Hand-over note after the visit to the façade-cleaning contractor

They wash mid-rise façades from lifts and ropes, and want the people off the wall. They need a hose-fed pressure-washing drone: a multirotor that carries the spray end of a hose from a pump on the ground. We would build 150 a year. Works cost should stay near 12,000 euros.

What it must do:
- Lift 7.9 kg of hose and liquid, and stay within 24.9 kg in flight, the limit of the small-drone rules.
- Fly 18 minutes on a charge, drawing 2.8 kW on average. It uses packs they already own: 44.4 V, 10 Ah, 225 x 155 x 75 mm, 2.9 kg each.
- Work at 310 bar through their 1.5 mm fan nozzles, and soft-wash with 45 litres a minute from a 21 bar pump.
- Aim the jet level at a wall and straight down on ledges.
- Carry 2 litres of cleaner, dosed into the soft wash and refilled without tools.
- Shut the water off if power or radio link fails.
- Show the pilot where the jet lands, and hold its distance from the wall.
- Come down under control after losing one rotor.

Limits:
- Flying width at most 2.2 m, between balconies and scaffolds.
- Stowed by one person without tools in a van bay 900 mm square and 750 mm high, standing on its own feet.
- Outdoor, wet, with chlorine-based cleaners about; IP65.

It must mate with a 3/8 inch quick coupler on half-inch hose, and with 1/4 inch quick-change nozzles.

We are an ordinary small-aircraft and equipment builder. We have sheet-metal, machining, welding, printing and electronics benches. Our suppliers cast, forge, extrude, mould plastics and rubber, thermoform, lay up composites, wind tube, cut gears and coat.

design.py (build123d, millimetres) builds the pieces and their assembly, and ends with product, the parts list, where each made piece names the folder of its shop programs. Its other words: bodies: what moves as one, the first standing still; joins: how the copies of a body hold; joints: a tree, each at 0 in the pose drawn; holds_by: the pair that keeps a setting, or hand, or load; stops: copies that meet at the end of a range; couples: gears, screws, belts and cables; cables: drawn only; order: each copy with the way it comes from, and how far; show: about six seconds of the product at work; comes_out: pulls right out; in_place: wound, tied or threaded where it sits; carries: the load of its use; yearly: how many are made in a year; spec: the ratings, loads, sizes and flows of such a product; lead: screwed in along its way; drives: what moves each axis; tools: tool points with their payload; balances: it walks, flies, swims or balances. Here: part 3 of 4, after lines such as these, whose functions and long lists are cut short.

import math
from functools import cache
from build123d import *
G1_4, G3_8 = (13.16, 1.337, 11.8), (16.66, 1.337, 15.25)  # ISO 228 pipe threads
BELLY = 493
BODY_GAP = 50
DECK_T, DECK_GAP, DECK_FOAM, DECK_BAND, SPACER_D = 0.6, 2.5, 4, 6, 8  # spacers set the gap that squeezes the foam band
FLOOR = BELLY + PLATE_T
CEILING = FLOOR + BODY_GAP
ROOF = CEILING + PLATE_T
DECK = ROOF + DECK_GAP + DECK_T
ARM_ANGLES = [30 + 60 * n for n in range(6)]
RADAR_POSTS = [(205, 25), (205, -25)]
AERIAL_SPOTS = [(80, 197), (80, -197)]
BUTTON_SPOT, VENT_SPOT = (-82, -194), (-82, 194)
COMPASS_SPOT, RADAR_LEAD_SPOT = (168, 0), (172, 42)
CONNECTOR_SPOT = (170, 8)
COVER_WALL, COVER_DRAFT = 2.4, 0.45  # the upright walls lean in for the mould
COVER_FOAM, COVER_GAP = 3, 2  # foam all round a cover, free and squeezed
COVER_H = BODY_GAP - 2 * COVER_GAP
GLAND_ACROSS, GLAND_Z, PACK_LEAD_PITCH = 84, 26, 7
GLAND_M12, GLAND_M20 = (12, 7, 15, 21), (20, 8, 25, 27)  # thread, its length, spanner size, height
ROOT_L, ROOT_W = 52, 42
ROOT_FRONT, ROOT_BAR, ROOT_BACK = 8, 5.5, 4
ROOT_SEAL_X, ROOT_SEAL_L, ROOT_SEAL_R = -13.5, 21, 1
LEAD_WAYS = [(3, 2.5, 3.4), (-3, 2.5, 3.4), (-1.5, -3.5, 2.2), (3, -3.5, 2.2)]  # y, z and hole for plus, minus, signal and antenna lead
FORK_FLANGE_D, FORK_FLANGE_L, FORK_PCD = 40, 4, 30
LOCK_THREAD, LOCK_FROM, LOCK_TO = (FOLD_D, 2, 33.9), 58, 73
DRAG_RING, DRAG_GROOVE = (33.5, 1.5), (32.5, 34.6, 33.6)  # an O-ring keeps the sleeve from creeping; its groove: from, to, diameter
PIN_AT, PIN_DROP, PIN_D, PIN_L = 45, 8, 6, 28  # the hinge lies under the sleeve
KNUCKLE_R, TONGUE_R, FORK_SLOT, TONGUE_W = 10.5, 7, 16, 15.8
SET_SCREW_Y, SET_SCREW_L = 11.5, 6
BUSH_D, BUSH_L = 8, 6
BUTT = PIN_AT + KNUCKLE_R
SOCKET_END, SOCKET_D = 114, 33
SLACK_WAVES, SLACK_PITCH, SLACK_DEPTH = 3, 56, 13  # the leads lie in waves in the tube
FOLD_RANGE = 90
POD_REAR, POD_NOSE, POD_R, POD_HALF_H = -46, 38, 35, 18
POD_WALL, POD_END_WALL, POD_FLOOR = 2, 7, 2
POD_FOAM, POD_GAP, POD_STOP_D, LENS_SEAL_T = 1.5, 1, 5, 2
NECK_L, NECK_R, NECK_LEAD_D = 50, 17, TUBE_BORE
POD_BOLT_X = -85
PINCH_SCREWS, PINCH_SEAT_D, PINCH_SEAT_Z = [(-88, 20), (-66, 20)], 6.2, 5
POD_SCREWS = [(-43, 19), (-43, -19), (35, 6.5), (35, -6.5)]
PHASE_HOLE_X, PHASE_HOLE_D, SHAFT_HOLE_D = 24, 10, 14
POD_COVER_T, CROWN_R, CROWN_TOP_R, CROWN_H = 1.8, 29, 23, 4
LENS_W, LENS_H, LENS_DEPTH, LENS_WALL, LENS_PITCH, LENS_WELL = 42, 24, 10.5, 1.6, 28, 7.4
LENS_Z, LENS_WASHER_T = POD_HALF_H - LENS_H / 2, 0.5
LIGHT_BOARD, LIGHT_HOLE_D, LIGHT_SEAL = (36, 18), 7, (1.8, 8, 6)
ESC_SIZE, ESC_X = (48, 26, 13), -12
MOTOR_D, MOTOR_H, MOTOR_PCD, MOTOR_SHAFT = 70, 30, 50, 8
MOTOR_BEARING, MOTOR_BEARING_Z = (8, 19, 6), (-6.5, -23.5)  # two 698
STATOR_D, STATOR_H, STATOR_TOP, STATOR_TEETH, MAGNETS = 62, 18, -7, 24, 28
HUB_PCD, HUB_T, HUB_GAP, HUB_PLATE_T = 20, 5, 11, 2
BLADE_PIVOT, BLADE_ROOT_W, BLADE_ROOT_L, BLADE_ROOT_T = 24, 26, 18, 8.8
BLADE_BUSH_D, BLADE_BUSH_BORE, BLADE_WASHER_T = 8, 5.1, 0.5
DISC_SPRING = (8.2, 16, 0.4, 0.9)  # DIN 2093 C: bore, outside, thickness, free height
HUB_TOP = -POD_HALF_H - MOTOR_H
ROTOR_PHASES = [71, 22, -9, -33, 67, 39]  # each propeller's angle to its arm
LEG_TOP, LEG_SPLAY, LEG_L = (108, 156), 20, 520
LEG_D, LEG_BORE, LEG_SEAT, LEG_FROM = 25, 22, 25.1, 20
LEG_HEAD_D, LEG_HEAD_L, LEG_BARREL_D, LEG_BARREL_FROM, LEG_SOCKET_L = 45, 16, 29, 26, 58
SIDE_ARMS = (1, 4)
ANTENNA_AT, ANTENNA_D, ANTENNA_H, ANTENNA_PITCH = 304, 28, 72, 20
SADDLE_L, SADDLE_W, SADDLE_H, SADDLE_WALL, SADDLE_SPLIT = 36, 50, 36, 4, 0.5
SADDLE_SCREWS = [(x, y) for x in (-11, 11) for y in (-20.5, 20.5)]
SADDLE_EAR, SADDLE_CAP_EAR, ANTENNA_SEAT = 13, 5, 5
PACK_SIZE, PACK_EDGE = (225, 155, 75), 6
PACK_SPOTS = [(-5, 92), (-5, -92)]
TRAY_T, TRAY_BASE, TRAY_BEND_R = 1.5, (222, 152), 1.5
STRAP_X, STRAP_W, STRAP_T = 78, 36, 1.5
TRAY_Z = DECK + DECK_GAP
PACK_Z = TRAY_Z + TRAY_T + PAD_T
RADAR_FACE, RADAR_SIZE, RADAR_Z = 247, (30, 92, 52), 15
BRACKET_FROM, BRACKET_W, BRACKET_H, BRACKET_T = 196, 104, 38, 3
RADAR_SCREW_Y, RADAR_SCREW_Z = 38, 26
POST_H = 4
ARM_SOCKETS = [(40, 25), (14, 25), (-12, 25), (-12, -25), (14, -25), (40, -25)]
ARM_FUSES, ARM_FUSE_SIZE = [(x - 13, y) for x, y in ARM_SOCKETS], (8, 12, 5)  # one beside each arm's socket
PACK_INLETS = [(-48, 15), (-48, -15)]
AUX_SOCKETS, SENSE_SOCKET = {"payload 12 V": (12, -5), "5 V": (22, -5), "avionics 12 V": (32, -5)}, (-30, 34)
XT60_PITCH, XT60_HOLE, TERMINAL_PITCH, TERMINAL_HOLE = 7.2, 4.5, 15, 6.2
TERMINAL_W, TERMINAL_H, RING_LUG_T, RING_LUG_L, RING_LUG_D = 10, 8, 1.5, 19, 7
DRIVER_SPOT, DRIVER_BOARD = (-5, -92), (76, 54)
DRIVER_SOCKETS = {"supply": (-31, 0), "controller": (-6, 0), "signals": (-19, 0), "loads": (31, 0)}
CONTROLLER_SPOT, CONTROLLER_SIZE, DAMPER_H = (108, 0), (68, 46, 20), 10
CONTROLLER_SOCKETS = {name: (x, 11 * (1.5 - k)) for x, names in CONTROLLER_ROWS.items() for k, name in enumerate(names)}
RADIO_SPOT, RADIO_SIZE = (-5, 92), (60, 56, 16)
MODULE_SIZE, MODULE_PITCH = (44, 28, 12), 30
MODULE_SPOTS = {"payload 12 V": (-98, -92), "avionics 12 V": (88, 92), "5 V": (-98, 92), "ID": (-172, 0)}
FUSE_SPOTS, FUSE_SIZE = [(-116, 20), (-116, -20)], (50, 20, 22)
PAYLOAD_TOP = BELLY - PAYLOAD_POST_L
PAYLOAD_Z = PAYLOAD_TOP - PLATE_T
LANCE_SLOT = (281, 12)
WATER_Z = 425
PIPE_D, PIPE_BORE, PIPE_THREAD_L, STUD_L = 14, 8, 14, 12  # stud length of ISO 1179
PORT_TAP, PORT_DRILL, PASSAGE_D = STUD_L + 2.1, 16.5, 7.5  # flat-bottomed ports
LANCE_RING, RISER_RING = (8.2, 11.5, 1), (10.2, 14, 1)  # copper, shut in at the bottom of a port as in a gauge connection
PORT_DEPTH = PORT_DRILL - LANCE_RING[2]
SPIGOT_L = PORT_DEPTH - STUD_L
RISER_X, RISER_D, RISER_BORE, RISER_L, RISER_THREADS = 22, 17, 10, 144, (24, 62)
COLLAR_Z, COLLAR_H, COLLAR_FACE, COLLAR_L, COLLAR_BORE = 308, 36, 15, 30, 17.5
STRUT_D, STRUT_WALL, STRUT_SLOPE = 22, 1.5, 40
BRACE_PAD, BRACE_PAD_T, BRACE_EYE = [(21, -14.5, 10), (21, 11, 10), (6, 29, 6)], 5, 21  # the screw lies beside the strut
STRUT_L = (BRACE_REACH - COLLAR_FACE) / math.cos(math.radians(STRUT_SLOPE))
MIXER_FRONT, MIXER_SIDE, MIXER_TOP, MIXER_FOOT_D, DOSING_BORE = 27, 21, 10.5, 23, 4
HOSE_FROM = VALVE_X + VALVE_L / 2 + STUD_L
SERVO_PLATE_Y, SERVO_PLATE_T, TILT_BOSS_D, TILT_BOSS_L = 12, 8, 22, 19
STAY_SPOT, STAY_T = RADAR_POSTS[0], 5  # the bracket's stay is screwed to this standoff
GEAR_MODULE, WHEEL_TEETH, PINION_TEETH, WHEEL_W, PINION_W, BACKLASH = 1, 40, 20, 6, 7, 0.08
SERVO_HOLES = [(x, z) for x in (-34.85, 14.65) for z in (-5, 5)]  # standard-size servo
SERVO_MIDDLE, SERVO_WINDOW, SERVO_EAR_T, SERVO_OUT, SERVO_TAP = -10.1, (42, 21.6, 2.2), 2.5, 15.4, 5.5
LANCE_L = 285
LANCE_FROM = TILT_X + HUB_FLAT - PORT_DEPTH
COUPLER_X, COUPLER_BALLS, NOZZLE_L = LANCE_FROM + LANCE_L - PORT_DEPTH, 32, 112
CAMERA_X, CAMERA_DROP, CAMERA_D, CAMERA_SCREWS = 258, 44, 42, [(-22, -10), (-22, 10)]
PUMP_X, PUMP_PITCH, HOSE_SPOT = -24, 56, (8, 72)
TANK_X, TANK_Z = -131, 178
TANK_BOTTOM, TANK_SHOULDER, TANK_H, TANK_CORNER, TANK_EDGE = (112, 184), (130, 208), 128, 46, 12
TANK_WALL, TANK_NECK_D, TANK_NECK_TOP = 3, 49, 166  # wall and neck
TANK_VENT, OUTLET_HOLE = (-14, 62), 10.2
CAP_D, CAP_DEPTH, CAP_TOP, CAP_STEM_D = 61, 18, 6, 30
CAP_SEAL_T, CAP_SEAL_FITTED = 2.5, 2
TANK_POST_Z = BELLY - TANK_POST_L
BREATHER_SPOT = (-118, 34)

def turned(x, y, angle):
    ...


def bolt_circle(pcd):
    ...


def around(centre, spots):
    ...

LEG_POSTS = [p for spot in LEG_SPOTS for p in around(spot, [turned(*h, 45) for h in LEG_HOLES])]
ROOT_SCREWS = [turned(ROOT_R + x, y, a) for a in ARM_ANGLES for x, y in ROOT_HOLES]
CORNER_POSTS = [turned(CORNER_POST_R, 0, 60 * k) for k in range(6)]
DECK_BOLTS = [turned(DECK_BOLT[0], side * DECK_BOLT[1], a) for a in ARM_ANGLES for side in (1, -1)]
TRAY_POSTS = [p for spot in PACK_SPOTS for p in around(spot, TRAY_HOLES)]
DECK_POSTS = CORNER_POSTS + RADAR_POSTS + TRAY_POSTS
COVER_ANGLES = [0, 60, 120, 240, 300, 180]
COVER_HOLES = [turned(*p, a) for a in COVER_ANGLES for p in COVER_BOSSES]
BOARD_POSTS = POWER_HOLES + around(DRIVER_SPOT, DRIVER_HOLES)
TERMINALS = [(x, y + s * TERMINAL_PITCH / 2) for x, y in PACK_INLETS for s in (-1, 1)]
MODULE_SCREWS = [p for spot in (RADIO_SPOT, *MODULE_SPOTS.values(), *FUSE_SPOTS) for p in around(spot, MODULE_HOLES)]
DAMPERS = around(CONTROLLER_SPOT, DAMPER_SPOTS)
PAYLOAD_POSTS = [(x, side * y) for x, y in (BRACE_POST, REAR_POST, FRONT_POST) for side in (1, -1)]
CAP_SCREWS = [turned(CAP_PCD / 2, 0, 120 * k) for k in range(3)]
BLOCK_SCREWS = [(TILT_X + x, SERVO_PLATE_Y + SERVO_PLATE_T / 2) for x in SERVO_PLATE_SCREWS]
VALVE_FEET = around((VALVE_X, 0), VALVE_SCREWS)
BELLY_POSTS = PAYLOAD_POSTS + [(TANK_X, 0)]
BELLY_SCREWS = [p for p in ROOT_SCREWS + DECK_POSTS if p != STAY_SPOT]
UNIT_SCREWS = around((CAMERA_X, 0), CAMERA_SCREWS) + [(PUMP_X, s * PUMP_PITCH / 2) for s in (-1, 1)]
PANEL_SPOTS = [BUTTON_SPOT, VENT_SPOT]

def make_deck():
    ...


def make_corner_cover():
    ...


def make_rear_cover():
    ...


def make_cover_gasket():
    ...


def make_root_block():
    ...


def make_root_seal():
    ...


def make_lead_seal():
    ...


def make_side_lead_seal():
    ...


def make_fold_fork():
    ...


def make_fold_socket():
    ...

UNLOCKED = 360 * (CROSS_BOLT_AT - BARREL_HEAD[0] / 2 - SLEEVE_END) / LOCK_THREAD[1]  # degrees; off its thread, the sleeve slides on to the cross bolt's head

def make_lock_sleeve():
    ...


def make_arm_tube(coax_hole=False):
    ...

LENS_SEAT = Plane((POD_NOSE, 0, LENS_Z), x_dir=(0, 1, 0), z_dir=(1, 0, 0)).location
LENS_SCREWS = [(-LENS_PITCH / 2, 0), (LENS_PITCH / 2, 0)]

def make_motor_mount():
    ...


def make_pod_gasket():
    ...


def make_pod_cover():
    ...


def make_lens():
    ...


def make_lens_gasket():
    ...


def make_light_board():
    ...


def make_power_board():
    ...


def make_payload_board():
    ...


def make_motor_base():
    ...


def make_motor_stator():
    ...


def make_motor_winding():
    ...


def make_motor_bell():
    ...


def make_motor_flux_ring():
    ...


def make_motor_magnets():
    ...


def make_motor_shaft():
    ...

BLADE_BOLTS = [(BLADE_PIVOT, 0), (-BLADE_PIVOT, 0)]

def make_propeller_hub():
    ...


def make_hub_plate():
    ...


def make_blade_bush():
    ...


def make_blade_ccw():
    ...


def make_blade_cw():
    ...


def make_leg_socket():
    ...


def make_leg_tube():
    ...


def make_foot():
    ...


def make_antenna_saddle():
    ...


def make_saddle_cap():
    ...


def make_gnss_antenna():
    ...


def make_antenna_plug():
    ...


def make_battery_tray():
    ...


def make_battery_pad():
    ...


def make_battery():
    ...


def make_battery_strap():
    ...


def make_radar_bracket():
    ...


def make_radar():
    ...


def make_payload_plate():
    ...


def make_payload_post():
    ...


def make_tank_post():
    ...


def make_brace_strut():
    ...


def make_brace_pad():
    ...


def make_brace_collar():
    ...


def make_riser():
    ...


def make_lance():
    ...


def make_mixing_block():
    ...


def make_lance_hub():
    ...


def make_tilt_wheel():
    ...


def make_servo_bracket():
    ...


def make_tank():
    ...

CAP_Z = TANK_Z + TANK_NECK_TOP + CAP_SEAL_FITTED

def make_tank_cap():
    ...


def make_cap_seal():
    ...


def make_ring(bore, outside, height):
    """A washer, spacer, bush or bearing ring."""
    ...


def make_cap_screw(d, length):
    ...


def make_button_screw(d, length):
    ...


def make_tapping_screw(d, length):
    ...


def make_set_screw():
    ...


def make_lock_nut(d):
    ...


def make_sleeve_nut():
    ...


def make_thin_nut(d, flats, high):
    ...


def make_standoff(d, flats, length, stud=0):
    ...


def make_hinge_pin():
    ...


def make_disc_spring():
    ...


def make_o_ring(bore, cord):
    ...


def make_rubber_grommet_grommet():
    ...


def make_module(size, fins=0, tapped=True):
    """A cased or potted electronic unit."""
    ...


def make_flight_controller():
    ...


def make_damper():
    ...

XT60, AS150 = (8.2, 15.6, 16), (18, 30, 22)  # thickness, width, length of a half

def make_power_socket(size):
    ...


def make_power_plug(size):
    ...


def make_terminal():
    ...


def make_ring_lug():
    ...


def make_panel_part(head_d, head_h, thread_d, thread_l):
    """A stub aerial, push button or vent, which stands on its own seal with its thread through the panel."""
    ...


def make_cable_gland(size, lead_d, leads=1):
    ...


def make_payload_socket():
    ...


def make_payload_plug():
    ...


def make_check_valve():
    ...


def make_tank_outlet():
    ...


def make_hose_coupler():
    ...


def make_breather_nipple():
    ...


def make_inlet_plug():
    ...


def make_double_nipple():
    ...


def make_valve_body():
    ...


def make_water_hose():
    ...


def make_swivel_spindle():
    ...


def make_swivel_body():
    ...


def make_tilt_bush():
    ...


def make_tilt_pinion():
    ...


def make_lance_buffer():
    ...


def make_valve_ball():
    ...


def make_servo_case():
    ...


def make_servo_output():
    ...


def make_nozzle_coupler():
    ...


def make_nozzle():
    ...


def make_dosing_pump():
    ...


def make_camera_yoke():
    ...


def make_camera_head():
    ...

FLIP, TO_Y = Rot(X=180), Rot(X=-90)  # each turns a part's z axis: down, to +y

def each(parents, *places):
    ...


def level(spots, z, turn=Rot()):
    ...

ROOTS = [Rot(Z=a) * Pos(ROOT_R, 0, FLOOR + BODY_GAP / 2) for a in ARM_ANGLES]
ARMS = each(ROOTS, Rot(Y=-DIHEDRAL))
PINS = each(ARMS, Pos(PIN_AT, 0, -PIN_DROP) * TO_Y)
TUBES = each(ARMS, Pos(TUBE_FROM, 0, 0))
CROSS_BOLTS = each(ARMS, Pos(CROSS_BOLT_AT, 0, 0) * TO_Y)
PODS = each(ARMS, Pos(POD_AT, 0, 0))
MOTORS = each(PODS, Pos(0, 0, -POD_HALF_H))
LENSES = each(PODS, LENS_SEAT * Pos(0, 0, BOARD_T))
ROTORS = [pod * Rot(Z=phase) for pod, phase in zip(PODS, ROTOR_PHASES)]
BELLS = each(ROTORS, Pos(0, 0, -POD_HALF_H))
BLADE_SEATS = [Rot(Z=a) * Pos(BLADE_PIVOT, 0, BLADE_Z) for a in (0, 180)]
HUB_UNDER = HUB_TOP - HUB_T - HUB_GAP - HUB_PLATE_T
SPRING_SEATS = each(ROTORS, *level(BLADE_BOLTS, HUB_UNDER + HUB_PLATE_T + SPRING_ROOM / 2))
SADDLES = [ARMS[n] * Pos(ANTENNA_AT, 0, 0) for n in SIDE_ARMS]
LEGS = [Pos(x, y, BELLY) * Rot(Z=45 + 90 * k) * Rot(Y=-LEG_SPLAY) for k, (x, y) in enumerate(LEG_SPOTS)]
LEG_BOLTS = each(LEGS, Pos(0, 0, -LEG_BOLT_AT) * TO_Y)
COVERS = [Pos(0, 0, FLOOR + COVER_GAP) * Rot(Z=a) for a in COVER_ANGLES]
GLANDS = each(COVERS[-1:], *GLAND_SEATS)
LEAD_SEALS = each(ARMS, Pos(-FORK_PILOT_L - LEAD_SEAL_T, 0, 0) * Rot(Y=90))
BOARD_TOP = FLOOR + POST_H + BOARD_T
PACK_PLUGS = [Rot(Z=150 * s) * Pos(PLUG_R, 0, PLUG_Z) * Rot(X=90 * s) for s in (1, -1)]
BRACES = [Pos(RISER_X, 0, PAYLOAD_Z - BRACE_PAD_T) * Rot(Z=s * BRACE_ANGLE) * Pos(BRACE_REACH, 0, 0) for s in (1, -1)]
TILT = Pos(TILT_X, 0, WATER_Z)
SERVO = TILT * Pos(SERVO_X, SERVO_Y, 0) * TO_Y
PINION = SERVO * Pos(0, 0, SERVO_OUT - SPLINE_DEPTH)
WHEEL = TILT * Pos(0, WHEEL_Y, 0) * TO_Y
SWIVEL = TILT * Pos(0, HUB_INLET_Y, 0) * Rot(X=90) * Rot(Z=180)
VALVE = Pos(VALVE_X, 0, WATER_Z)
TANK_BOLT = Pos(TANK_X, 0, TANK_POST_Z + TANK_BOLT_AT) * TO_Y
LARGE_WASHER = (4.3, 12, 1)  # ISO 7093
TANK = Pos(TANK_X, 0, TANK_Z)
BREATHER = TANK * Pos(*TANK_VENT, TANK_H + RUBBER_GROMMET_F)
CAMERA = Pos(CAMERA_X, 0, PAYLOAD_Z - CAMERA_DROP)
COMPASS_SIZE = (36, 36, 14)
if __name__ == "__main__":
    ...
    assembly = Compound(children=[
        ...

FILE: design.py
        Pos(0, 0, DECK - DECK_T) * make_deck(),  # Deck-1
        *[p * make_corner_cover() for p in COVERS[:-1]],  # Corner cover
        COVERS[-1] * make_rear_cover(),  # Rear cover-1
        *[p * make_cover_gasket() for p in each(COVERS, Pos(0, 0, -COVER_FOAM), Pos(0, 0, COVER_H))],  # Cover gasket
        *[p * make_tapping_screw(2.9, 9.5) for p in level(COVER_HOLES, BELLY, FLIP)],  # Cover screw
        *[p * make_cable_gland(GLAND_M20, 6, 2) for p in GLANDS],  # Power gland
        *[p * make_thin_nut(20, 26, 6) for p in each(GLANDS, FLIP * Pos(0, 0, COVER_WALL))],  # Power gland nut
        *[p * make_standoff(4, 7, BODY_GAP) for p in level(DECK_POSTS, FLOOR)],  # Standoff
        *[p * make_standoff(4, 7, BODY_GAP, 10) for p in level(LEG_POSTS, FLOOR)],  # Leg standoff
        *[p * make_button_screw(4, 8) for p in level(BELLY_SCREWS, BELLY, FLIP)],  # Lower screw, thread lock
        *[p * make_button_screw(4, 8) for p in level(ROOT_SCREWS + LEG_POSTS, ROOF)],  # Upper screw, thread lock
        *[p * make_ring(4.3, SPACER_D, DECK_GAP) for p in level(DECK_POSTS + DECK_BOLTS, ROOF)],  # Deck spacer
        *[p * make_o_ring(SPACER_D, 3) for p in level(RADAR_POSTS + TRAY_POSTS, ROOF + DECK_GAP / 2)],  # Deck O-ring
        *[p * make_button_screw(4, 12) for p in level(CORNER_POSTS, DECK)],  # Deck screw, thread lock
        *[p * make_button_screw(4, 12) for p in level(DECK_BOLTS, DECK)],  # Deck bolt
        *[p * make_lock_nut(4) for p in level(DECK_BOLTS, CEILING, FLIP)],  # Deck nut

        *[p * make_root_block() for p in ROOTS],  # Root block
        *[p * make_root_seal() for p in each(ROOTS, *[Rot(X=90 * s) * Pos(ROOT_SEAL_X, 0, ROOT_W / 2) for s in (-1, 1)])],  # Root seal
        *[p * make_lead_seal() for n, p in enumerate(LEAD_SEALS) if n not in SIDE_ARMS],  # Lead seal
        *[LEAD_SEALS[n] * make_side_lead_seal() for n in SIDE_ARMS],  # Side lead seal
        *[p * make_fold_fork() for p in ARMS],  # Fold fork
        *[p * make_o_ring(*DRAG_RING) for p in each(ARMS, Pos(sum(DRAG_GROOVE[:2]) / 2, 0, 0) * Rot(Y=90))],  # Sleeve O-ring
        *[p * make_cap_screw(4, 16) for p in each(each(ARMS, Rot(Y=-90)), *level(bolt_circle(FORK_PCD), ROOT_FRONT))],  # Fork screw, thread lock
        *[p * make_hinge_pin() for p in each(PINS, Pos(0, 0, -PIN_L / 2))],  # Hinge pin
        *[p * make_set_screw() for p in each(ARMS, Pos(PIN_AT + PIN_D / 2 + SET_SCREW_L, SET_SCREW_Y, -PIN_DROP) * Rot(Y=90))],  # Set screw, thread lock
        *[p * make_ring(PIN_D + 0.04, BUSH_D, BUSH_L) for p in each(each(PINS, Rot(), FLIP), Pos(0, 0, TONGUE_W / 2 - BUSH_L))],  # Hinge bush
        *[p * make_fold_socket() for p in ARMS],  # Fold socket
        *[p * make_lock_sleeve() for p in ARMS],  # Lock sleeve
        *[p * make_arm_tube() for n, p in enumerate(TUBES) if n not in SIDE_ARMS],  # Arm tube
        *[TUBES[n] * make_arm_tube(True) for n in SIDE_ARMS],  # Side arm tube
        *[p * make_sleeve_nut() for p in each(CROSS_BOLTS, FLIP * Pos(0, 0, SOCKET_D / 2))],  # Arm nut
        *[p * make_button_screw(4, 10) for p in each(CROSS_BOLTS, Pos(0, 0, SOCKET_D / 2))],  # Arm bolt, thread lock

        *[p * make_motor_mount() for p in PODS],  # Motor mount
        *[p * make_cap_screw(3, 12) for p in each(PODS, *level(PINCH_SCREWS, PINCH_SEAT_Z))],  # Pinch screw, thread lock
        *[p * make_sleeve_nut() for p in each(PODS, Pos(POD_BOLT_X, 0, NECK_R))],  # Pod nut
        *[p * make_button_screw(4, 10) for p in each(PODS, Pos(POD_BOLT_X, 0, -NECK_R) * FLIP)],  # Pod bolt, thread lock
        *[p * make_module(ESC_SIZE, 0, False) for p in each(PODS, Pos(ESC_X, 0, POD_FLOOR - POD_HALF_H))],  # Speed controller
        *[p * make_pod_gasket() for p in each(PODS, Pos(0, 0, POD_HALF_H))],  # Pod gasket
        *[p * make_pod_cover() for p in each(PODS, Pos(0, 0, POD_HALF_H + POD_GAP))],  # Pod cover
        *[p * make_button_screw(3, 8) for p in each(PODS, *level(POD_SCREWS, POD_HALF_H + POD_GAP + POD_COVER_T))],  # Pod screw, thread lock
        *[p * make_lens_gasket() for p in each(PODS, LENS_SEAT)],  # Lens gasket
        *[p * make_ring(*LIGHT_SEAL) for p in each(PODS, LENS_SEAT * Pos(0, 0, -POD_END_WALL))],  # Light lead seal

        *[p * make_light_board() for p in each(PODS, LENS_SEAT)],  # Light board
        *[p * make_lens() for p in LENSES],  # Lens
        *[p * make_ring(3.2, 7, LENS_WASHER_T) for p in each(LENSES, *level(LENS_SCREWS, LENS_WALL))],  # Lens washer
        *[p * make_button_screw(3, 10) for p in each(LENSES, *level(LENS_SCREWS, LENS_WALL + LENS_WASHER_T))],  # Lens screw, nylon patch
        *[p * make_motor_base() for p in MOTORS],  # Motor base
        *[p * make_motor_stator() for p in MOTORS],  # Motor stator
        *[p * make_motor_winding() for p in MOTORS],  # Motor winding
        *[p * make_ring(11.6, *MOTOR_BEARING[1:]) for p in each(MOTORS, *[Pos(0, 0, z) for z in MOTOR_BEARING_Z])],  # Motor bearing outer ring
        *[p * make_ring(MOTOR_SHAFT, 11.5, MOTOR_BEARING[2]) for p in each(MOTORS, *[Pos(0, 0, z) for z in MOTOR_BEARING_Z])],  # Motor bearing inner ring
        *[p * make_motor_shaft() for p in BELLS],  # Motor shaft
        *[p * make_motor_bell() for p in BELLS],  # Motor bell
        *[p * make_motor_flux_ring() for p in BELLS],  # Motor flux ring
        *[p * make_motor_magnets() for p in BELLS],  # Motor rotor magnets
        *[p * make_cap_screw(4, 6) for p in each(MOTORS, *level(bolt_circle(MOTOR_PCD), POD_FLOOR))],  # Motor screw, thread lock

        *[p * make_propeller_hub() for p in each(ROTORS, Pos(0, 0, HUB_TOP))],  # Propeller hub
        *[p * make_hub_plate() for p in each(ROTORS, Pos(0, 0, HUB_UNDER))],  # Hub plate
        *[p * make_cap_screw(3, 22) for p in each(ROTORS, *level(bolt_circle(HUB_PCD), HUB_UNDER, FLIP))],  # Hub screw, thread lock
        *[p * make_blade_cw() for p in each(ROTORS[0::2], *BLADE_SEATS)],  # Propeller blade CW
        *[p * make_blade_ccw() for p in each(ROTORS[1::2], *BLADE_SEATS)],  # Propeller blade CCW
        *[p * make_ring(8.2, 17, BLADE_WASHER_T) for p in each(each(ROTORS, *BLADE_SEATS), Pos(0, 0, BLADE_ROOT_T / 2))],  # Friction washer
        *[p * make_ring(8.2, 17, BLADE_WASHER_T) for p in each(each(ROTORS, *BLADE_SEATS), FLIP * Pos(0, 0, BLADE_ROOT_T / 2))],  # Thrust washer
        *[p * make_disc_spring() for p in each(each(SPRING_SEATS, FLIP, Rot()), Pos(0, 0, -DISC_SPRING[3]))],  # Disc spring
        *[p * make_blade_bush() for p in each(ROTORS, *level(BLADE_BOLTS, HUB_UNDER + HUB_PLATE_T))],  # Blade bush
        *[p * make_button_screw(5, 18) for p in each(ROTORS, *level(BLADE_BOLTS, HUB_UNDER, FLIP))],  # Blade screw, thread lock

        *[p * make_leg_socket() for p in LEGS],  # Leg socket
        *[p * make_leg_tube() for p in each(LEGS, Pos(0, 0, -LEG_FROM))],  # Leg tube
        *[p * make_foot() for p in each(LEGS, Pos(0, 0, -LEG_L))],  # Foot
        *[p * make_button_screw(4, 35) for p in each(LEG_BOLTS, Pos(0, 0, LEG_BARREL_D / 2))],  # Leg bolt
        *[p * make_lock_nut(4) for p in each(LEG_BOLTS, FLIP * Pos(0, 0, LEG_BARREL_D / 2))],  # Leg nut

        *[p * make_antenna_saddle() for p in SADDLES],  # Antenna saddle
        *[p * make_saddle_cap() for p in SADDLES],  # Saddle cap
        *[p * make_tapping_screw(2.9, 13) for p in each(SADDLES, *level(SADDLE_SCREWS, -SADDLE_CAP_EAR, FLIP))],  # Saddle screw
        *[p * make_gnss_antenna() for p in each(SADDLES, Pos(0, 0, SADDLE_H))],  # GNSS antenna
        *[p * make_antenna_plug() for p in each(SADDLES, Pos(0, 0, SADDLE_H - 1))],  # Antenna plug
        *[p * make_button_screw(3, 10) for p in each(SADDLES, *[Pos(s * ANTENNA_PITCH / 2, 0, SADDLE_H - ANTENNA_SEAT) * FLIP for s in (-1, 1)])],  # Antenna screw, nylon patch

        *[p * make_ring(4.3, SPACER_D, DECK_GAP) for p in level(TRAY_POSTS, DECK)],  # Tray spacer
        *[p * make_battery_tray() for p in level(PACK_SPOTS, TRAY_Z)],  # Battery tray
        *[p * make_button_screw(4, 16) for p in level(TRAY_POSTS, TRAY_Z + TRAY_T)],  # Tray screw, thread lock
        *[p * make_battery_pad() for p in level(PACK_SPOTS, TRAY_Z + TRAY_T)],  # Tray pad
        *[p * make_battery() for p in level(PACK_SPOTS, PACK_Z)],  # Battery
        *[p * make_battery_strap() for p in level(PACK_SPOTS, TRAY_Z, Pos(STRAP_X, 0, 0))],  # Front strap
        *[p * make_battery_strap() for p in level(PACK_SPOTS, TRAY_Z, Pos(-STRAP_X, 0, 0))],  # Rear strap
        *[p * make_power_socket(AS150) for p in each(PACK_PLUGS, Pos(0, 0, -AS150[2]))],  # Anti-spark socket
        *[p * make_power_plug(AS150) for p in PACK_PLUGS],  # Anti-spark plug

        Pos(RADAR_FACE, 0, DECK) * make_radar_bracket(),  # Radar bracket-1
        *[p * make_cap_screw(4, 16) for p in level(RADAR_POSTS, DECK + BRACKET_T)],  # Bracket screw, nylon patch
        Pos(RADAR_FACE, 0, DECK + RADAR_Z) * make_radar(),  # Radar-1
        *[Pos(RADAR_FACE - BRACKET_T, s * RADAR_SCREW_Y, DECK + RADAR_SCREW_Z) * Rot(Y=-90) * make_button_screw(4, 10) for s in (-1, 1)],  # Radar screw, nylon patch
        Pos(*COMPASS_SPOT, DECK) * make_module(COMPASS_SIZE, 0, False),  # Compass-1
        Pos(*RADAR_LEAD_SPOT, DECK) * make_cable_gland(GLAND_M12, 4),  # Cable gland-1
        Pos(*RADAR_LEAD_SPOT, DECK - DECK_T) * FLIP * make_thin_nut(12, 18, 5),  # Cable gland nut-1
        *[p * make_panel_part(10, 70, 6.35, 8) for p in level(AERIAL_SPOTS, ROOF)],  # Radio aerial
        *[p * make_thin_nut(6.35, 7.9, 1.8) for p in level(AERIAL_SPOTS, CEILING, FLIP)],  # Aerial nut
        Pos(*BUTTON_SPOT, ROOF) * make_panel_part(17, 9, 12, 16),  # Arming button-1
        Pos(*VENT_SPOT, ROOF) * make_panel_part(17, 7, 12, 7),  # Pressure vent-1
        *[p * make_thin_nut(12, 14, 2) for p in level(PANEL_SPOTS, CEILING, FLIP)],  # Panel nut

        *[p * make_ring(3.2, 6, POST_H) for p in level(BOARD_POSTS, FLOOR)],  # Board spacer
        *[p * make_button_screw(3, 16) for p in level(BOARD_POSTS, BELLY, FLIP)],  # Board screw
        *[p * make_lock_nut(3) for p in level(BOARD_POSTS, BOARD_TOP)],  # Board nut
        Pos(0, 0, FLOOR + POST_H) * make_power_board(),  # Power board-1
        *[p * make_power_socket(XT60) for p in level(ARM_SOCKETS, BOARD_TOP)],  # XT60 socket
        *[p * make_module(ARM_FUSE_SIZE, 0, False) for p in level(ARM_FUSES, BOARD_TOP)],  # Arm fuse
        *[p * make_power_plug(XT60) for p in level(ARM_SOCKETS, BOARD_TOP + XT60[2])],  # XT60 plug
        *[p * make_terminal() for p in level(TERMINALS, BOARD_TOP)],  # Pack terminal
        *[p * make_ring_lug() for p in level(TERMINALS, BOARD_TOP + TERMINAL_H)],  # Ring lug
        *[p * make_button_screw(5, 8) for p in level(TERMINALS, BOARD_TOP + TERMINAL_H + RING_LUG_T)],  # Terminal screw, nylon patch
        Pos(*DRIVER_SPOT, FLOOR + POST_H) * make_payload_board(),  # Payload board-1
        *[p * make_damper() for p in level(DAMPERS, FLOOR)],  # Damper
        *[p * make_button_screw(3, 6) for p in level(DAMPERS, BELLY, FLIP) + level(DAMPERS, FLOOR + DAMPER_H + 3)],  # Damper screw, thread lock
        Pos(*CONTROLLER_SPOT, FLOOR + DAMPER_H) * make_flight_controller(),  # Flight controller-1
        Pos(*RADIO_SPOT, FLOOR) * make_module(RADIO_SIZE, 9),  # Radio unit-1
        *[Pos(*MODULE_SPOTS[rail], FLOOR) * make_module(MODULE_SIZE, 4) for rail in ("payload 12 V", "avionics 12 V")],  # Regulator 12 V
        Pos(*MODULE_SPOTS["5 V"], FLOOR) * make_module(MODULE_SIZE, 4),  # Regulator 5 V-1
        Pos(*MODULE_SPOTS["ID"], FLOOR) * make_module(MODULE_SIZE),  # Remote ID module-1
        *[p * make_module(FUSE_SIZE) for p in level(FUSE_SPOTS, FLOOR)],  # Pack fuse
        *[p * make_button_screw(3, 8) for p in level(MODULE_SCREWS, BELLY, FLIP)],  # Module screw, thread lock
        Pos(*CONNECTOR_SPOT, BELLY) * make_payload_socket(),  # Payload socket-1
        Pos(*CONNECTOR_SPOT, FLOOR) * make_thin_nut(20, 24, 4),  # Socket nut-1
        Pos(*CONNECTOR_SPOT, BELLY) * make_payload_plug(),  # Payload plug-1

        Pos(0, 0, PAYLOAD_Z) * make_payload_plate(),  # Payload plate-1
        *[p * make_payload_post() for p in level(PAYLOAD_POSTS, PAYLOAD_TOP)],  # Payload post
        *[p * make_button_screw(5, 12) for p in level(BELLY_POSTS, FLOOR)],  # Post screw, thread lock
        *[p * make_button_screw(5, 12) for p in level(PAYLOAD_POSTS[2:], PAYLOAD_Z, FLIP)],  # Payload screw, nylon patch
        *[p * make_button_screw(5, 16) for p in level(PAYLOAD_POSTS[:2], PAYLOAD_Z - BRACE_PAD_T, FLIP)],  # Brace screw, nylon patch
        *[p * make_brace_pad() for p in (BRACES[0], BRACES[1] * Rot(Z=180))],  # Brace pad
        *[p * make_brace_strut() for p in each(BRACES, Rot(Y=-STRUT_SLOPE) * Pos(-STRUT_L, 0, 0))],  # Brace strut
        Pos(RISER_X, 0, COLLAR_Z) * make_brace_collar(),  # Brace collar-1
        Pos(RISER_X, 0, PAYLOAD_TOP + PORT_DEPTH) * Rot(Y=90) * make_riser(),  # Riser-1
        *[Pos(RISER_X, 0, z) * make_ring(*RISER_RING) for z in (PAYLOAD_TOP + PORT_DEPTH, COLLAR_Z - COLLAR_H / 2 - PORT_DRILL)],  # Riser sealing ring
        *[p * make_thin_nut(G3_8[0], 21, 5) for p in (Pos(RISER_X, 0, PAYLOAD_Z) * FLIP, Pos(RISER_X, 0, COLLAR_Z + COLLAR_H / 2))],  # Back nut
        Pos(RISER_X, 0, COLLAR_Z - COLLAR_H / 2) * make_inlet_plug(),  # Inlet plug-1
        Pos(RISER_X, 0, WATER_Z) * make_mixing_block(),  # Mixing block-1
        Pos(RISER_X, MIXER_SIDE, WATER_Z) * TO_Y * make_check_valve(),  # Check valve-1
        Pos(RISER_X + MIXER_FRONT, 0, WATER_Z) * Rot(Y=90) * make_double_nipple(),  # Double nipple-1
        VALVE * make_valve_body(),  # Valve body-1
        VALVE * make_valve_ball(),  # Valve ball-1
        *[p * make_ring(*LARGE_WASHER) for p in level(VALVE_FEET, PAYLOAD_Z, FLIP)],  # Valve washer
        *[p * make_button_screw(4, 12) for p in level(VALVE_FEET, PAYLOAD_Z - LARGE_WASHER[2], FLIP)],  # Valve screw, thread lock
        Pos(HOSE_FROM, 0, WATER_Z) * make_water_hose(),  # Water hose-1
        SWIVEL * make_swivel_body(),  # Swivel body-1
        SWIVEL * make_swivel_spindle(),  # Swivel spindle-1
        TILT * make_lance_hub(),  # Lance hub-1
        TILT * Pos(0, SERVO_PLATE_Y, 0) * make_servo_bracket(),  # Servo bracket-1
        *[TILT * p * make_tilt_bush() for p in (Pos(0, SERVO_PLATE_Y, 0) * Rot(X=90), Pos(0, SERVO_PLATE_Y + TILT_BOSS_L, 0) * TO_Y)],  # Tilt bush
        *[p * make_button_screw(4, 10) for p in level(BLOCK_SCREWS, PAYLOAD_Z, FLIP)],  # Block screw, thread lock
        Pos(*STAY_SPOT, BELLY - STAY_T) * FLIP * make_cap_screw(4, 16),  # Stay screw, nylon patch-1
        SERVO * make_servo_case(),  # Tilt servo case-1
        SERVO * make_servo_output(),  # Tilt servo output-1
        *[SERVO * p * make_cap_screw(3, 10) for p in level(SERVO_HOLES, SERVO_EAR_T)],  # Servo screw, thread lock
        PINION * make_tilt_pinion(),  # Tilt pinion-1
        PINION * Pos(0, 0, PINION_W) * make_button_screw(3, 8),  # Pinion screw, thread lock-1
        WHEEL * make_tilt_wheel(),  # Tilt wheel-1
        WHEEL * Pos(0, 0, WHEEL_W) * make_ring(*LARGE_WASHER),  # Wheel washer-1
        WHEEL * Pos(0, 0, WHEEL_W + LARGE_WASHER[2]) * make_button_screw(4, 8),  # Wheel screw, thread lock-1
        Pos(LANCE_SLOT[0], 0, PAYLOAD_Z) * make_lance_buffer(),  # Lance buffer-1
        *[Pos(x, 0, WATER_Z) * Rot(Y=90) * make_ring(*LANCE_RING) for x in (LANCE_FROM - LANCE_RING[2], LANCE_FROM + LANCE_L)],  # Lance sealing ring
        Pos(LANCE_FROM, 0, WATER_Z) * make_lance(),  # Lance-1
        Pos(COUPLER_X, 0, WATER_Z) * make_nozzle_coupler(),  # Nozzle coupler-1
        Pos(COUPLER_X, 0, WATER_Z) * make_nozzle(),  # Nozzle-1
        Pos(CAMERA_X, 0, PAYLOAD_Z) * make_camera_yoke(),  # Camera yoke-1
        CAMERA * make_camera_head(),  # Camera head-1
        Pos(PUMP_X, 0, PAYLOAD_Z) * make_dosing_pump(),  # Dosing pump-1
        *[p * make_button_screw(3, 8) for p in level(UNIT_SCREWS, PAYLOAD_TOP)],  # Unit screw, thread lock
        TANK * make_tank(),  # Tank-1
        TANK * FLIP * make_tank_outlet(),  # Tank outlet-1
        TANK * FLIP * make_hose_coupler(),  # Hose coupler-1
        TANK * Pos(0, 0, TANK_WALL) * make_thin_nut(10, 14, 3),  # Outlet nut-1
        TANK * Pos(*TANK_VENT, TANK_H) * make_rubber_grommet_grommet(),  # Tank grommet-1
        BREATHER * make_breather_nipple(),  # Breather nipple-1
        BREATHER * make_hose_coupler(),  # Breather coupler-1
        *[p * make_rubber_grommet_grommet() for p in level([BREATHER_SPOT, HOSE_SPOT], PAYLOAD_TOP)],  # Plate grommet
        Pos(TANK_X, 0, CAP_Z) * make_tank_cap(),  # Tank cap-1
        Pos(TANK_X, 0, CAP_Z - CAP_SEAL_T) * make_cap_seal(),  # Cap seal-1
        *[p * make_tapping_screw(4.2, 16) for p in level(around((TANK_X, 0), CAP_SCREWS), PAYLOAD_TOP)],  # Tank screw
        Pos(TANK_X, 0, TANK_POST_Z) * make_tank_post(),  # Tank post-1
        TANK_BOLT * Pos(0, 0, CAP_STEM_D / 2) * make_button_screw(4, 40),  # Tank bolt-1
        TANK_BOLT * FLIP * Pos(0, 0, CAP_STEM_D / 2) * make_lock_nut(4),  # Tank nut-1
    ])


# ======== Product
SIX = range(6)
X, Y, Z, BACK, RIGHT, BELOW = (1, 0, 0), (0, 1, 0), (0, 0, 1), (-1, 0, 0), (0, -1, 0), (0, 0, -1)
BLACK, CARBON, TEAL, STEEL, YELLOW = "#17181c paint", "#24262b plastic", "#14a9d4 plastic", "stainless steel", "#d9c22e plastic"
ANODISED = "#17181c anodised aluminium"
AL, AL_SHEET, INOX, LAMINATE = "aluminium 6061-T6", "aluminium 5052-H32", "stainless steel 316", "phenolic laminate"
MOTOR = "brushless outrunner motor 6218, 180 KV, 44.4 V, 1800 W peak, N42SH magnets, 0.2 mm laminations, sealed bearings"
TILT_SERVO = "waterproof geared servo, standard size, 12 V, 4.5 N m, 270 degrees, magnetic encoder"
LIVE_SWIVEL = "live swivel elbow G1/4, 350 bar, with ball race, PTFE rotary seal and FKM face seal"
BALL_VALVE = "motorised ball valve G1/4, 350 bar, normally closed: two-wire actuator 12 V 12 W, 4 N m, power to open, spring return, with end switch and position potentiometer"
GIMBAL = "single-axis gimbal camera 12 V 3 W, brushless motor with encoder, IP67"
TANK_COUPLING = "valved quick coupling, bulkhead M10 x 1 with FKM face seal and strainer, hose 4 mm"
NOZZLE_SET = "1/4 inch quick coupler with 15 degree fan nozzle, orifice 1.5 mm, 345 bar, and a spare soft-wash nozzle, orifice 6 mm"


def point(place, *xyz):
    return [round(v, 3) for v in (place * Pos(*(xyz or (0, 0, 0)))).position]


def heading(place, direction):
    return [round(v, 6) for v in (place * Pos(*direction)).position - place.position]


def copies(name, count, n=0):
    """The names of the n-th set of so many copies."""
    return [f"{name}-{n * count + k + 1}" for k in range(count)]


def locked(name, count, n=0):
    return copies(f"{name}, thread lock", count, n)


def patched(name, count, n=0):
    return copies(f"{name}, nylon patch", count, n)


def nth(n, *names):
    return [f"{name}-{n + 1}" for name in names]


def thread(size, start, way, length, male=False):
    return {"male": male, "d": size[0], "pitch": size[1], "from": list(start), "to": [a + b * length for a, b in zip(start, way)]}


def tapped(size, spots, length, place=Pos()):
    """Threads that run from spots on a face along its z axis."""
    return [thread(size, point(place, x, y, 0), heading(place, Z), length) for x, y in spots]


def pipe_threads(length, size=G1_4, ends=(PIPE_THREAD_L, PIPE_THREAD_L)):
    return [thread(size, (SPIGOT_L, 0, 0), X, ends[0], True), thread(size, (length - SPIGOT_L, 0, 0), BACK, ends[1], True)]


def made(folder, material, finish, **more):
    return {"folder": folder, "material": material, "finish": finish, **more}


def bought(name, material, finish, grams, threads=None, **more):
    return {"bought": name, "material": material, "finish": finish, "grams": grams, **({"threads": threads} if threads else {}), **more}


def standard(name, finish=STEEL):
    return {"bought": name, "material": INOX, "finish": finish}


def kind_of(n, name):
    """The copy on arm n of a piece that differs on the side arms."""
    return f"Side {name.lower()}-{SIDE_ARMS.index(n) + 1}" if n in SIDE_ARMS else f"{name}-{n + 1 - sum(s < n for s in SIDE_ARMS)}"


def tube_of(n):
    return kind_of(n, "Arm tube")


def blades_of(n):
    return copies("Propeller blade CCW" if n % 2 else "Propeller blade CW", 2, n // 2)


def stator_of(n):
    return nth(n, "Motor base", "Motor stator", "Motor winding") + copies("Motor bearing outer ring", 2, n)


def bell_of(n):
    return nth(n, "Motor shaft", "Motor bell", "Motor flux ring", "Motor rotor magnets") + copies("Motor bearing inner ring", 2, n)


def arm_bodies(n):
    arm = (nth(n, "Fold socket", "Arm nut", "Pod nut", "Motor mount", "Speed controller", "Pod gasket", "Pod cover", "Lens gasket", "Light lead seal", "Light board", "Lens")
           + [tube_of(n)] + stator_of(n) + copies("Hinge bush", 2, n) + copies("Lens washer", 2, n) + patched("Lens screw", 2, n)
           + locked("Arm bolt", 1, n) + locked("Pod bolt", 1, n) + locked("Pinch screw", 2, n) + locked("Pod screw", 4, n) + locked("Motor screw", 4, n))
    if n in SIDE_ARMS:
        k = SIDE_ARMS.index(n)
        arm += nth(k, "Antenna saddle", "Saddle cap", "GNSS antenna", "Antenna plug") + copies("Saddle screw", 4, k) + patched("Antenna screw", 2, k)
    rotor = (bell_of(n) + nth(n, "Propeller hub", "Hub plate") + locked("Hub screw", 4, n) + locked("Blade screw", 2, n)
             + copies("Blade bush", 2, n) + copies("Friction washer", 2, n) + copies("Thrust washer", 2, n) + copies("Disc spring", 4, n))
    return {f"arm {n + 1}": arm, f"sleeve {n + 1}": nth(n, "Lock sleeve"), f"rotor {n + 1}": rotor,
            **{f"blade {n + 1}{side}": [name] for side, name in zip("ab", blades_of(n))}}


def stowed(n):
    """Propeller across the arm with both blades toward the body, and the sleeve run back."""
    return {f"rotor {n + 1}": 90 - ROTOR_PHASES[n], f"blade fold {n + 1}a": 90, f"blade fold {n + 1}b": -90, f"lock {n + 1}": UNLOCKED}


def arm_joints(n):
    k = n + 1
    return [{"name": f"arm fold {k}", "type": "hinge", "on": "frame", "moves": f"arm {k}", "at": point(PINS[n]), "axis": heading(ARMS[n], Y),
             "range": [0, FOLD_RANGE], "after": stowed(n), "holds_by": nth(n, "Lock sleeve", "Fold fork")},  # folded, it hangs on its stop
            {"name": f"lock {k}", "type": "screw", "on": f"arm {k}", "moves": f"sleeve {k}", "at": point(ARMS[n], LOCK_FROM, 0, 0), "axis": heading(ARMS[n], X),
             "pitch": LOCK_THREAD[1], "range": [0, UNLOCKED], "comes_out": True, "holds_by": nth(n, "Lock sleeve", "Fold fork")},
            {"name": f"rotor {k}", "type": "hinge", "on": f"arm {k}", "moves": f"rotor {k}", "at": point(MOTORS[n]), "axis": heading(PODS[n], Z)},
            *[{"name": f"blade fold {k}{side}", "type": "hinge", "on": f"rotor {k}", "moves": f"blade {k}{side}", "at": point(ROTORS[n] * seat),
               "axis": heading(PODS[n], Z), "range": [-90, 90], "holds_by": [washer, name]}
              for side, seat, name, washer in zip("ab", BLADE_SEATS, blades_of(n), copies("Friction washer", 2, n))]]


def put(names, way=Z, travel=30, place=Pos()):
    return {"put": [names] if isinstance(names, str) else names, "from": heading(place, way), "travel": travel}


def group(name, first, *steps):
    return {"group": name, "steps": [{"put": [first] if isinstance(first, str) else first}, *steps]}


def root_steps(n):
    arm, (left, right) = ARMS[n], copies("Root seal", 2, n)
    return [group(f"root {n + 1}", nth(n, "Root block"), put(nth(n, "Fold fork"), X, 20, arm), put(locked("Fork screw", 4, n), BACK, 70, arm),
                  put(locked("Set screw", 1, n), X, 20, arm),  # only started here, and tightened on the pin later with the arm folded
                  put(nth(n, "Sleeve O-ring"), X, 30, arm), put(left, Y, 10, arm), put(right, RIGHT, 10, arm)),
            put(f"@root {n + 1}", Z, 60), put(locked("Lower screw", 4, n), BELOW)]


def leg_steps(n):
    leg = LEGS[n]
    return [group(f"leg {n + 1}", nth(n, "Leg socket"), put(nth(n, "Leg tube"), BELOW, 50, leg), put(nth(n, "Leg bolt"), Y, 45, leg),
                  put(nth(n, "Leg nut"), RIGHT, 20, leg), put(nth(n, "Foot"), BELOW, 45, leg)),
            put(f"@leg {n + 1}", BELOW), put(copies("Leg standoff", 4, n), Z, 70)]


def arm_steps(n):
    arm, k = ARMS[n], n + 1
    left, right = copies("Hinge bush", 2, n)
    return [group(f"socket {k}", nth(n, "Fold socket"), put(left, Y, 25, arm), put(right, RIGHT, 25, arm)),
            put(f"@socket {k}", X, 30, arm), put(nth(n, "Hinge pin"), Y, 40, arm), put(nth(n, "Lock sleeve"), X, 100, arm),
            put(tube_of(n), X, 70, arm),
            group(f"pod {k}", nth(n, "Motor mount"), put(stator_of(n) + bell_of(n), BELOW, 20, arm), put(locked("Motor screw", 4, n), Z, 50, arm),
                  put(nth(n, "Speed controller"), Z, 40, arm), *[put(name, X, 20, arm) for name in nth(n, "Light lead seal", "Light board", "Lens gasket", "Lens")],
                  put(copies("Lens washer", 2, n), X, 25, arm), put(patched("Lens screw", 2, n), X, 25, arm), *[put(name, Z, 20, arm) for name in nth(n, "Pod gasket", "Pod cover")],
                  put(locked("Pod screw", 4, n), Z, 20, arm)),
            put(f"@pod {k}", X, 60, arm),  # its loom goes ahead through tube, socket and fork, with the plugs on
            put(nth(n, "Pod nut"), Z, 40, arm), put(locked("Pinch screw", 2, n), Z, 30, arm), put(locked("Pod bolt", 1, n), BELOW, 20, arm),
            put(nth(n, "Arm nut"), RIGHT, 40, arm), put(locked("Arm bolt", 1, n), Y, 20, arm), put(kind_of(n, "Lead seal"), BACK, 55, arm)]


def antenna_steps(k):
    arm = SADDLES[k]
    return [group(f"plugged antenna {k + 1}", nth(k, "GNSS antenna"), put(nth(k, "Antenna plug"), BELOW, 20, arm)),
            group(f"antenna {k + 1}", nth(k, "Antenna saddle"), put(f"@plugged antenna {k + 1}", Z, 25, arm), put(patched("Antenna screw", 2, k), BELOW, 50, arm)),
            put(f"@antenna {k + 1}", Z, 30, arm), put(nth(k, "Saddle cap"), BELOW, 25, arm), put(copies("Saddle screw", 4, k), BELOW, 30, arm)]


def propeller_steps(n):
    pod, discs = PODS[n], copies("Disc spring", 4, n)
    layers = (copies("Blade bush", 2, n), copies("Friction washer", 2, n), blades_of(n), copies("Thrust washer", 2, n), discs[0::2], discs[1::2],
              nth(n, "Hub plate"), locked("Blade screw", 2, n))
    return [group(f"propeller {n + 1}", nth(n, "Propeller hub"), *[put(layer, BELOW, 20, pod) for layer in layers]),
            put(f"@propeller {n + 1}", BELOW, 20, pod), put(locked("Hub screw", 4, n), BELOW, 30, pod)]


def payload_steps():
    brace = [step for k, place in enumerate(BRACES) for step in (put(nth(k, "Brace strut"), X, 30, place), put(nth(k, "Brace pad")))]
    return [group("brace", "Brace collar-1", *brace),
            group("water line", "Mixing block-1", put("Check valve-1", Y), put("Double nipple-1", X), put(["Valve body-1", "Valve ball-1"], X), put("Water hose-1", X)),
            group("tilt axis", "Servo bracket-1", put("Tilt bush-1", RIGHT), put("Tilt bush-2", Y), put(["Tilt servo case-1", "Tilt servo output-1"], Y, 45),
                  put(locked("Servo screw", 4), Y), put("Lance hub-1", RIGHT, 40), put("Tilt wheel-1", Y), put("Wheel washer-1", Y), put(locked("Wheel screw", 1), Y),
                  put("Tilt pinion-1", Y), put(locked("Pinion screw", 1), Y), put(["Swivel body-1", "Swivel spindle-1"], RIGHT),
                  *[put(name, X) for name in ("Lance sealing ring-1", "Lance-1", "Lance sealing ring-2", ["Nozzle coupler-1", "Nozzle-1"])]),
            group("riser", "Riser-1", put("Back nut-1"), put("Back nut-2", BELOW, 60)),
            group("inlet", "Inlet plug-1", put("Riser sealing ring-2")),
            group("payload", "Payload plate-1", put("Lance buffer-1", X, 50), put("Dosing pump-1", BELOW), put(["Camera yoke-1", "Camera head-1"], BELOW), put(locked("Unit screw", 4)),
                  put("@water line"), put("Riser sealing ring-1", BELOW), put("@riser", BELOW), put(copies("Valve washer", 2), BELOW), put(locked("Valve screw", 2), BELOW),
                  put("@tilt axis", X, 130), put(locked("Block screw", 2), BELOW), put("@brace", BELOW, 60), put("@inlet", BELOW),
                  put(copies("Plate grommet", 2)), put("Tank cap-1", BELOW), put(copies("Tank screw", 3)), put("Cap seal-1", BELOW)),
            put("@payload", BELOW, 60), put(patched("Payload screw", 4) + patched("Brace screw", 2), BELOW), put(patched("Stay screw", 1), BELOW, 110),
            put("Tank bolt-1", Y, 45), put("Tank nut-1", RIGHT, 20), put("Payload plug-1", BELOW, 20)]


def electronics_steps():
    dampers = locked("Damper screw", 8)
    return [group("power board", "Power board-1", put(copies("XT60 socket", 6) + copies("Arm fuse", 6) + copies("Pack terminal", 4))),
            put(copies("Board screw", 8), BELOW), put(copies("Board spacer", 8)), put("@power board", Z, 60), put("Payload board-1", Z, 60), put(copies("Board nut", 8)),
            put(copies("Damper", 4)), put(dampers[:4], BELOW), put("Flight controller-1", Z, 60), put(dampers[4:]),
            put(["Radio unit-1", *copies("Regulator 12 V", 2), "Regulator 5 V-1", "Remote ID module-1", *copies("Pack fuse", 2)], Z, 60),
            put(locked("Module screw", len(MODULE_SCREWS)), BELOW),
            put("Payload socket-1", BELOW), put("Socket nut-1"),
            put(copies("Standoff", len(DECK_POSTS)), Z, 60), put(locked("Lower screw", len(BELLY_SCREWS))[len(ROOT_SCREWS):], BELOW)]


COVER_NAMES = copies("Corner cover", 5) + ["Rear cover-1"]


def cover_steps(n):
    lower, upper = copies("Cover gasket", 2, n)
    glands = [step for k, seat in enumerate(GLANDS) for step in (put(nth(k, "Power gland"), Z, 15, seat), put(nth(k, "Power gland nut"), BELOW, 10, seat))]
    return [group(f"cover {n + 1}", COVER_NAMES[n], put(lower, BELOW), put(upper), *(glands if COVER_ANGLES[n] == 180 else [])), put(f"@cover {n + 1}", Z, 60)]

def closing_steps():
    return [put(copies("XT60 plug", 6) + copies("Ring lug", 4)), put(patched("Terminal screw", 4)),
            group("upper plate", "Upper plate-1", put(copies("Radio aerial", 2) + ["Arming button-1", "Pressure vent-1"]),
                  put(copies("Aerial nut", 2) + copies("Panel nut", 2), BELOW)),
            put("@upper plate"), put(locked("Upper screw", len(ROOT_SCREWS + LEG_POSTS))), put("Deck gasket-1"),
            put(copies("Deck spacer", len(DECK_POSTS + DECK_BOLTS))), put(copies("Deck O-ring", len(RADAR_POSTS + TRAY_POSTS))),
            group("deck", "Deck-1", put(["Compass-1", "Cable gland-1"]), put("Cable gland nut-1", BELOW)),
            put("@deck", Z, 80), put(locked("Deck screw", 6) + copies("Deck bolt", len(DECK_BOLTS))),
            *[{"put": copies("Deck nut", 2, n), "path": [[0, 0, -8], heading(ROOTS[n], (40, 0, 0))]} for n in SIX],
            group("radar", "Radar bracket-1", put("Radar-1", X), put(patched("Radar screw", 2), BACK, 60)),
            put("@radar"), put(patched("Bracket screw", 2), Z, 60),
            put(copies("Tray spacer", 8)), put(copies("Battery tray", 2)), put(locked("Tray screw", 8), Z, 40), put(copies("Tray pad", 2))]


def cable(d, finish, *stations):
    """Stations are (body, point, direction); where the direction is left off, it runs from neighbour to neighbour."""
    through = []
    for k, (body, spot, *way) in enumerate(stations):
        run = Vector(*way[0]) if way else Vector(*stations[min(k + 1, len(stations) - 1)][1]) - Vector(*stations[max(k - 1, 0)][1])
        through.append([body, list(spot), [round(v, 4) for v in run.normalized()]])
    return {"d": d, "finish": finish, "through": through}


def at(x, y, z, *way):
    return ("frame", (x, y, z), *way)


def on(body, place, x, y, z, way=X):
    return (body, point(place, x, y, z), heading(place, way))


RED, DARK, GREY, CLEAR_HOSE = "red rubber", "black rubber", "grey plastic", "#cfe0ee plastic"
LOOM_Z, PLUG_TOP = CEILING - 7, BOARD_TOP + XT60[2] * 5 / 3
PORT_Z, DRIVER_TOP, MODULE_Z = FLOOR + DAMPER_H + CONTROLLER_SIZE[2] - 8, BOARD_TOP + 1, FLOOR + 5


def controller_port(name, way=BELOW):
    return at(*around(CONTROLLER_SPOT, [CONTROLLER_SOCKETS[name]])[0], PORT_Z, way)


def aux_port(rail):
    return at(*AUX_SOCKETS[rail], DRIVER_TOP, Z)


def driver_port(name, way):
    return at(*around(DRIVER_SPOT, [DRIVER_SOCKETS[name]])[0], DRIVER_TOP, way)


def through_fold(n, way, y, z):
    """Through root block, lead seal, fork and socket; waves in the tube hold the 18 mm of slack that folding takes."""
    arm, place, seal = f"arm {n + 1}", ARMS[n], LEAD_WAYS[way][:2]
    return [on("frame", place, -60, y, z + 2), on("frame", place, -12, *seal), on("frame", place, 2, *seal), on("frame", place, 32, y, z - 3),
            on(arm, place, BUTT, y, z), on(arm, place, SOCKET_END, y, z),
            *[on(arm, place, SOCKET_END + SLACK_PITCH / 2 * (k + 1), y, z - (0 if k % 2 else SLACK_DEPTH)) for k in range(2 * SLACK_WAVES)]]


def arm_cables(n):
    arm, pod, side = f"arm {n + 1}", PODS[n], 1 if n < 3 else -1
    rank = min(n, 5 - n)  # front, side or rear
    x, y = ARM_SOCKETS[n]
    crest_x, crest_y = [(62, 35), (8, 52), (-30, 55)][rank]
    leads = []
    for pole, colour in ((1, RED), (-1, DARK)):
        dx, dy = turned(0, 2.2 * pole, ARM_ANGLES[n])
        leads.append(cable(4, colour, at(x, y + pole * XT60_PITCH / 2, PLUG_TOP, Z), at(crest_x + dx, side * crest_y + dy, LOOM_Z, heading(ROOTS[n], X)), *through_fold(n, 0 if pole > 0 else 1, 2.2 * pole, 7.8),
                           on(arm, pod, POD_BOLT_X, 6 * pole, 4), on(arm, pod, ESC_X - ESC_SIZE[0] / 2, 5 * pole, -6)))
    signal = [[at(130, side * 32, 532), at(112, side * 58, 530)],
              [at(80, side * 34, 533), at(48, side * 80, 532), at(4, side * 122, 526)],
              [at(70, side * 38, 531), at(30, side * 64, 530), at(-80, side * 60, 528)]][rank]
    leads.append(cable(2.5, GREY, controller_port(f"motor {n + 1}", Z), *signal, *through_fold(n, 2, 0, 3.8),
                       on(arm, pod, POD_BOLT_X, -5, -3), on(arm, pod, ESC_X - ESC_SIZE[0] / 2, 0, -7)))
    front = ESC_X + ESC_SIZE[0] / 2
    for dx, dy in (turned(2.5, 0, 120 * k) for k in range(3)):  # phases
        leads.append(cable(4, DARK, on(arm, pod, front, 2 * dy, -4.5), on(arm, pod, PHASE_HOLE_X + dx, dy, -POD_HALF_H, BELOW),
                           on(arm, pod, PHASE_HOLE_X + dx, dy, STATOR_TOP + 1.5 - POD_HALF_H, BELOW)))
    leads.append(cable(2, GREY, on(arm, pod, front, 7, -4), on(arm, pod, POD_NOSE - POD_END_WALL, 0, LENS_Z - 1), on(arm, pod, POD_NOSE, 0, LENS_Z)))
    if n in SIDE_ARMS:
        leads.append(cable(2.5, DARK, at(CONTROLLER_SPOT[0], side * (CONTROLLER_SIZE[1] / 2 - 3), PORT_Z - 3, (0, side, 0)), at(98, side * 48, 520),
                           at(50, side * 84, 526), at(6, side * 122, 529), *through_fold(n, 3, 2.8, 3.8),
                           on(arm, ARMS[n], ANTENNA_AT - 12, 1.5, 3.8), on(arm, ARMS[n], ANTENNA_AT, 0, 16, Z), on(arm, ARMS[n], ANTENNA_AT, 0, SADDLE_H - 16, Z)))
    return leads


def pack_cables(k):
    side, plug, gland, (fuse_x, fuse_y) = (1, -1)[k], PACK_PLUGS[k], GLANDS[k], FUSE_SPOTS[k]
    leads, stud_z = [], FLOOR + FUSE_SIZE[2] - 5
    for pole in (1, -1):
        dz, post_y = pole * PACK_LEAD_PITCH / 2, PACK_INLETS[k][1] + side * pole * TERMINAL_PITCH / 2
        leads.append(cable(6, DARK, at(PACK_SPOTS[k][0] - PACK_SIZE[0] / 2, side * 152, PACK_Z + 14 - dz, BACK), at(-175, side * 176, 560 - dz),
                           on("frame", plug, 0, -6 * pole * side, AS150[2] * 2 / 3, BELOW)))
        inward = [on("frame", plug, 0, -6 * pole * side, -AS150[2], BELOW), on("frame", gland, dz, 0, GLAND_M20[3] + 2, BELOW), on("frame", gland, dz, 0, -12, BELOW)]
        lug = at(PACK_INLETS[k][0] - RING_LUG_L, post_y, BOARD_TOP + TERMINAL_H + RING_LUG_D / 2, X)
        if pole > 0:
            leads += [cable(6, DARK, *inward, at(fuse_x - FUSE_SIZE[0] / 2, fuse_y, stud_z, X)), cable(6, RED, at(fuse_x + FUSE_SIZE[0] / 2, fuse_y, stud_z, X), lug)]
        else:
            leads.append(cable(6, DARK, *inward, at(fuse_x - FUSE_SIZE[0] / 2, side * 14, stud_z + 12), at(fuse_x + 15, side * 4.5, stud_z + 3), lug))
    return leads
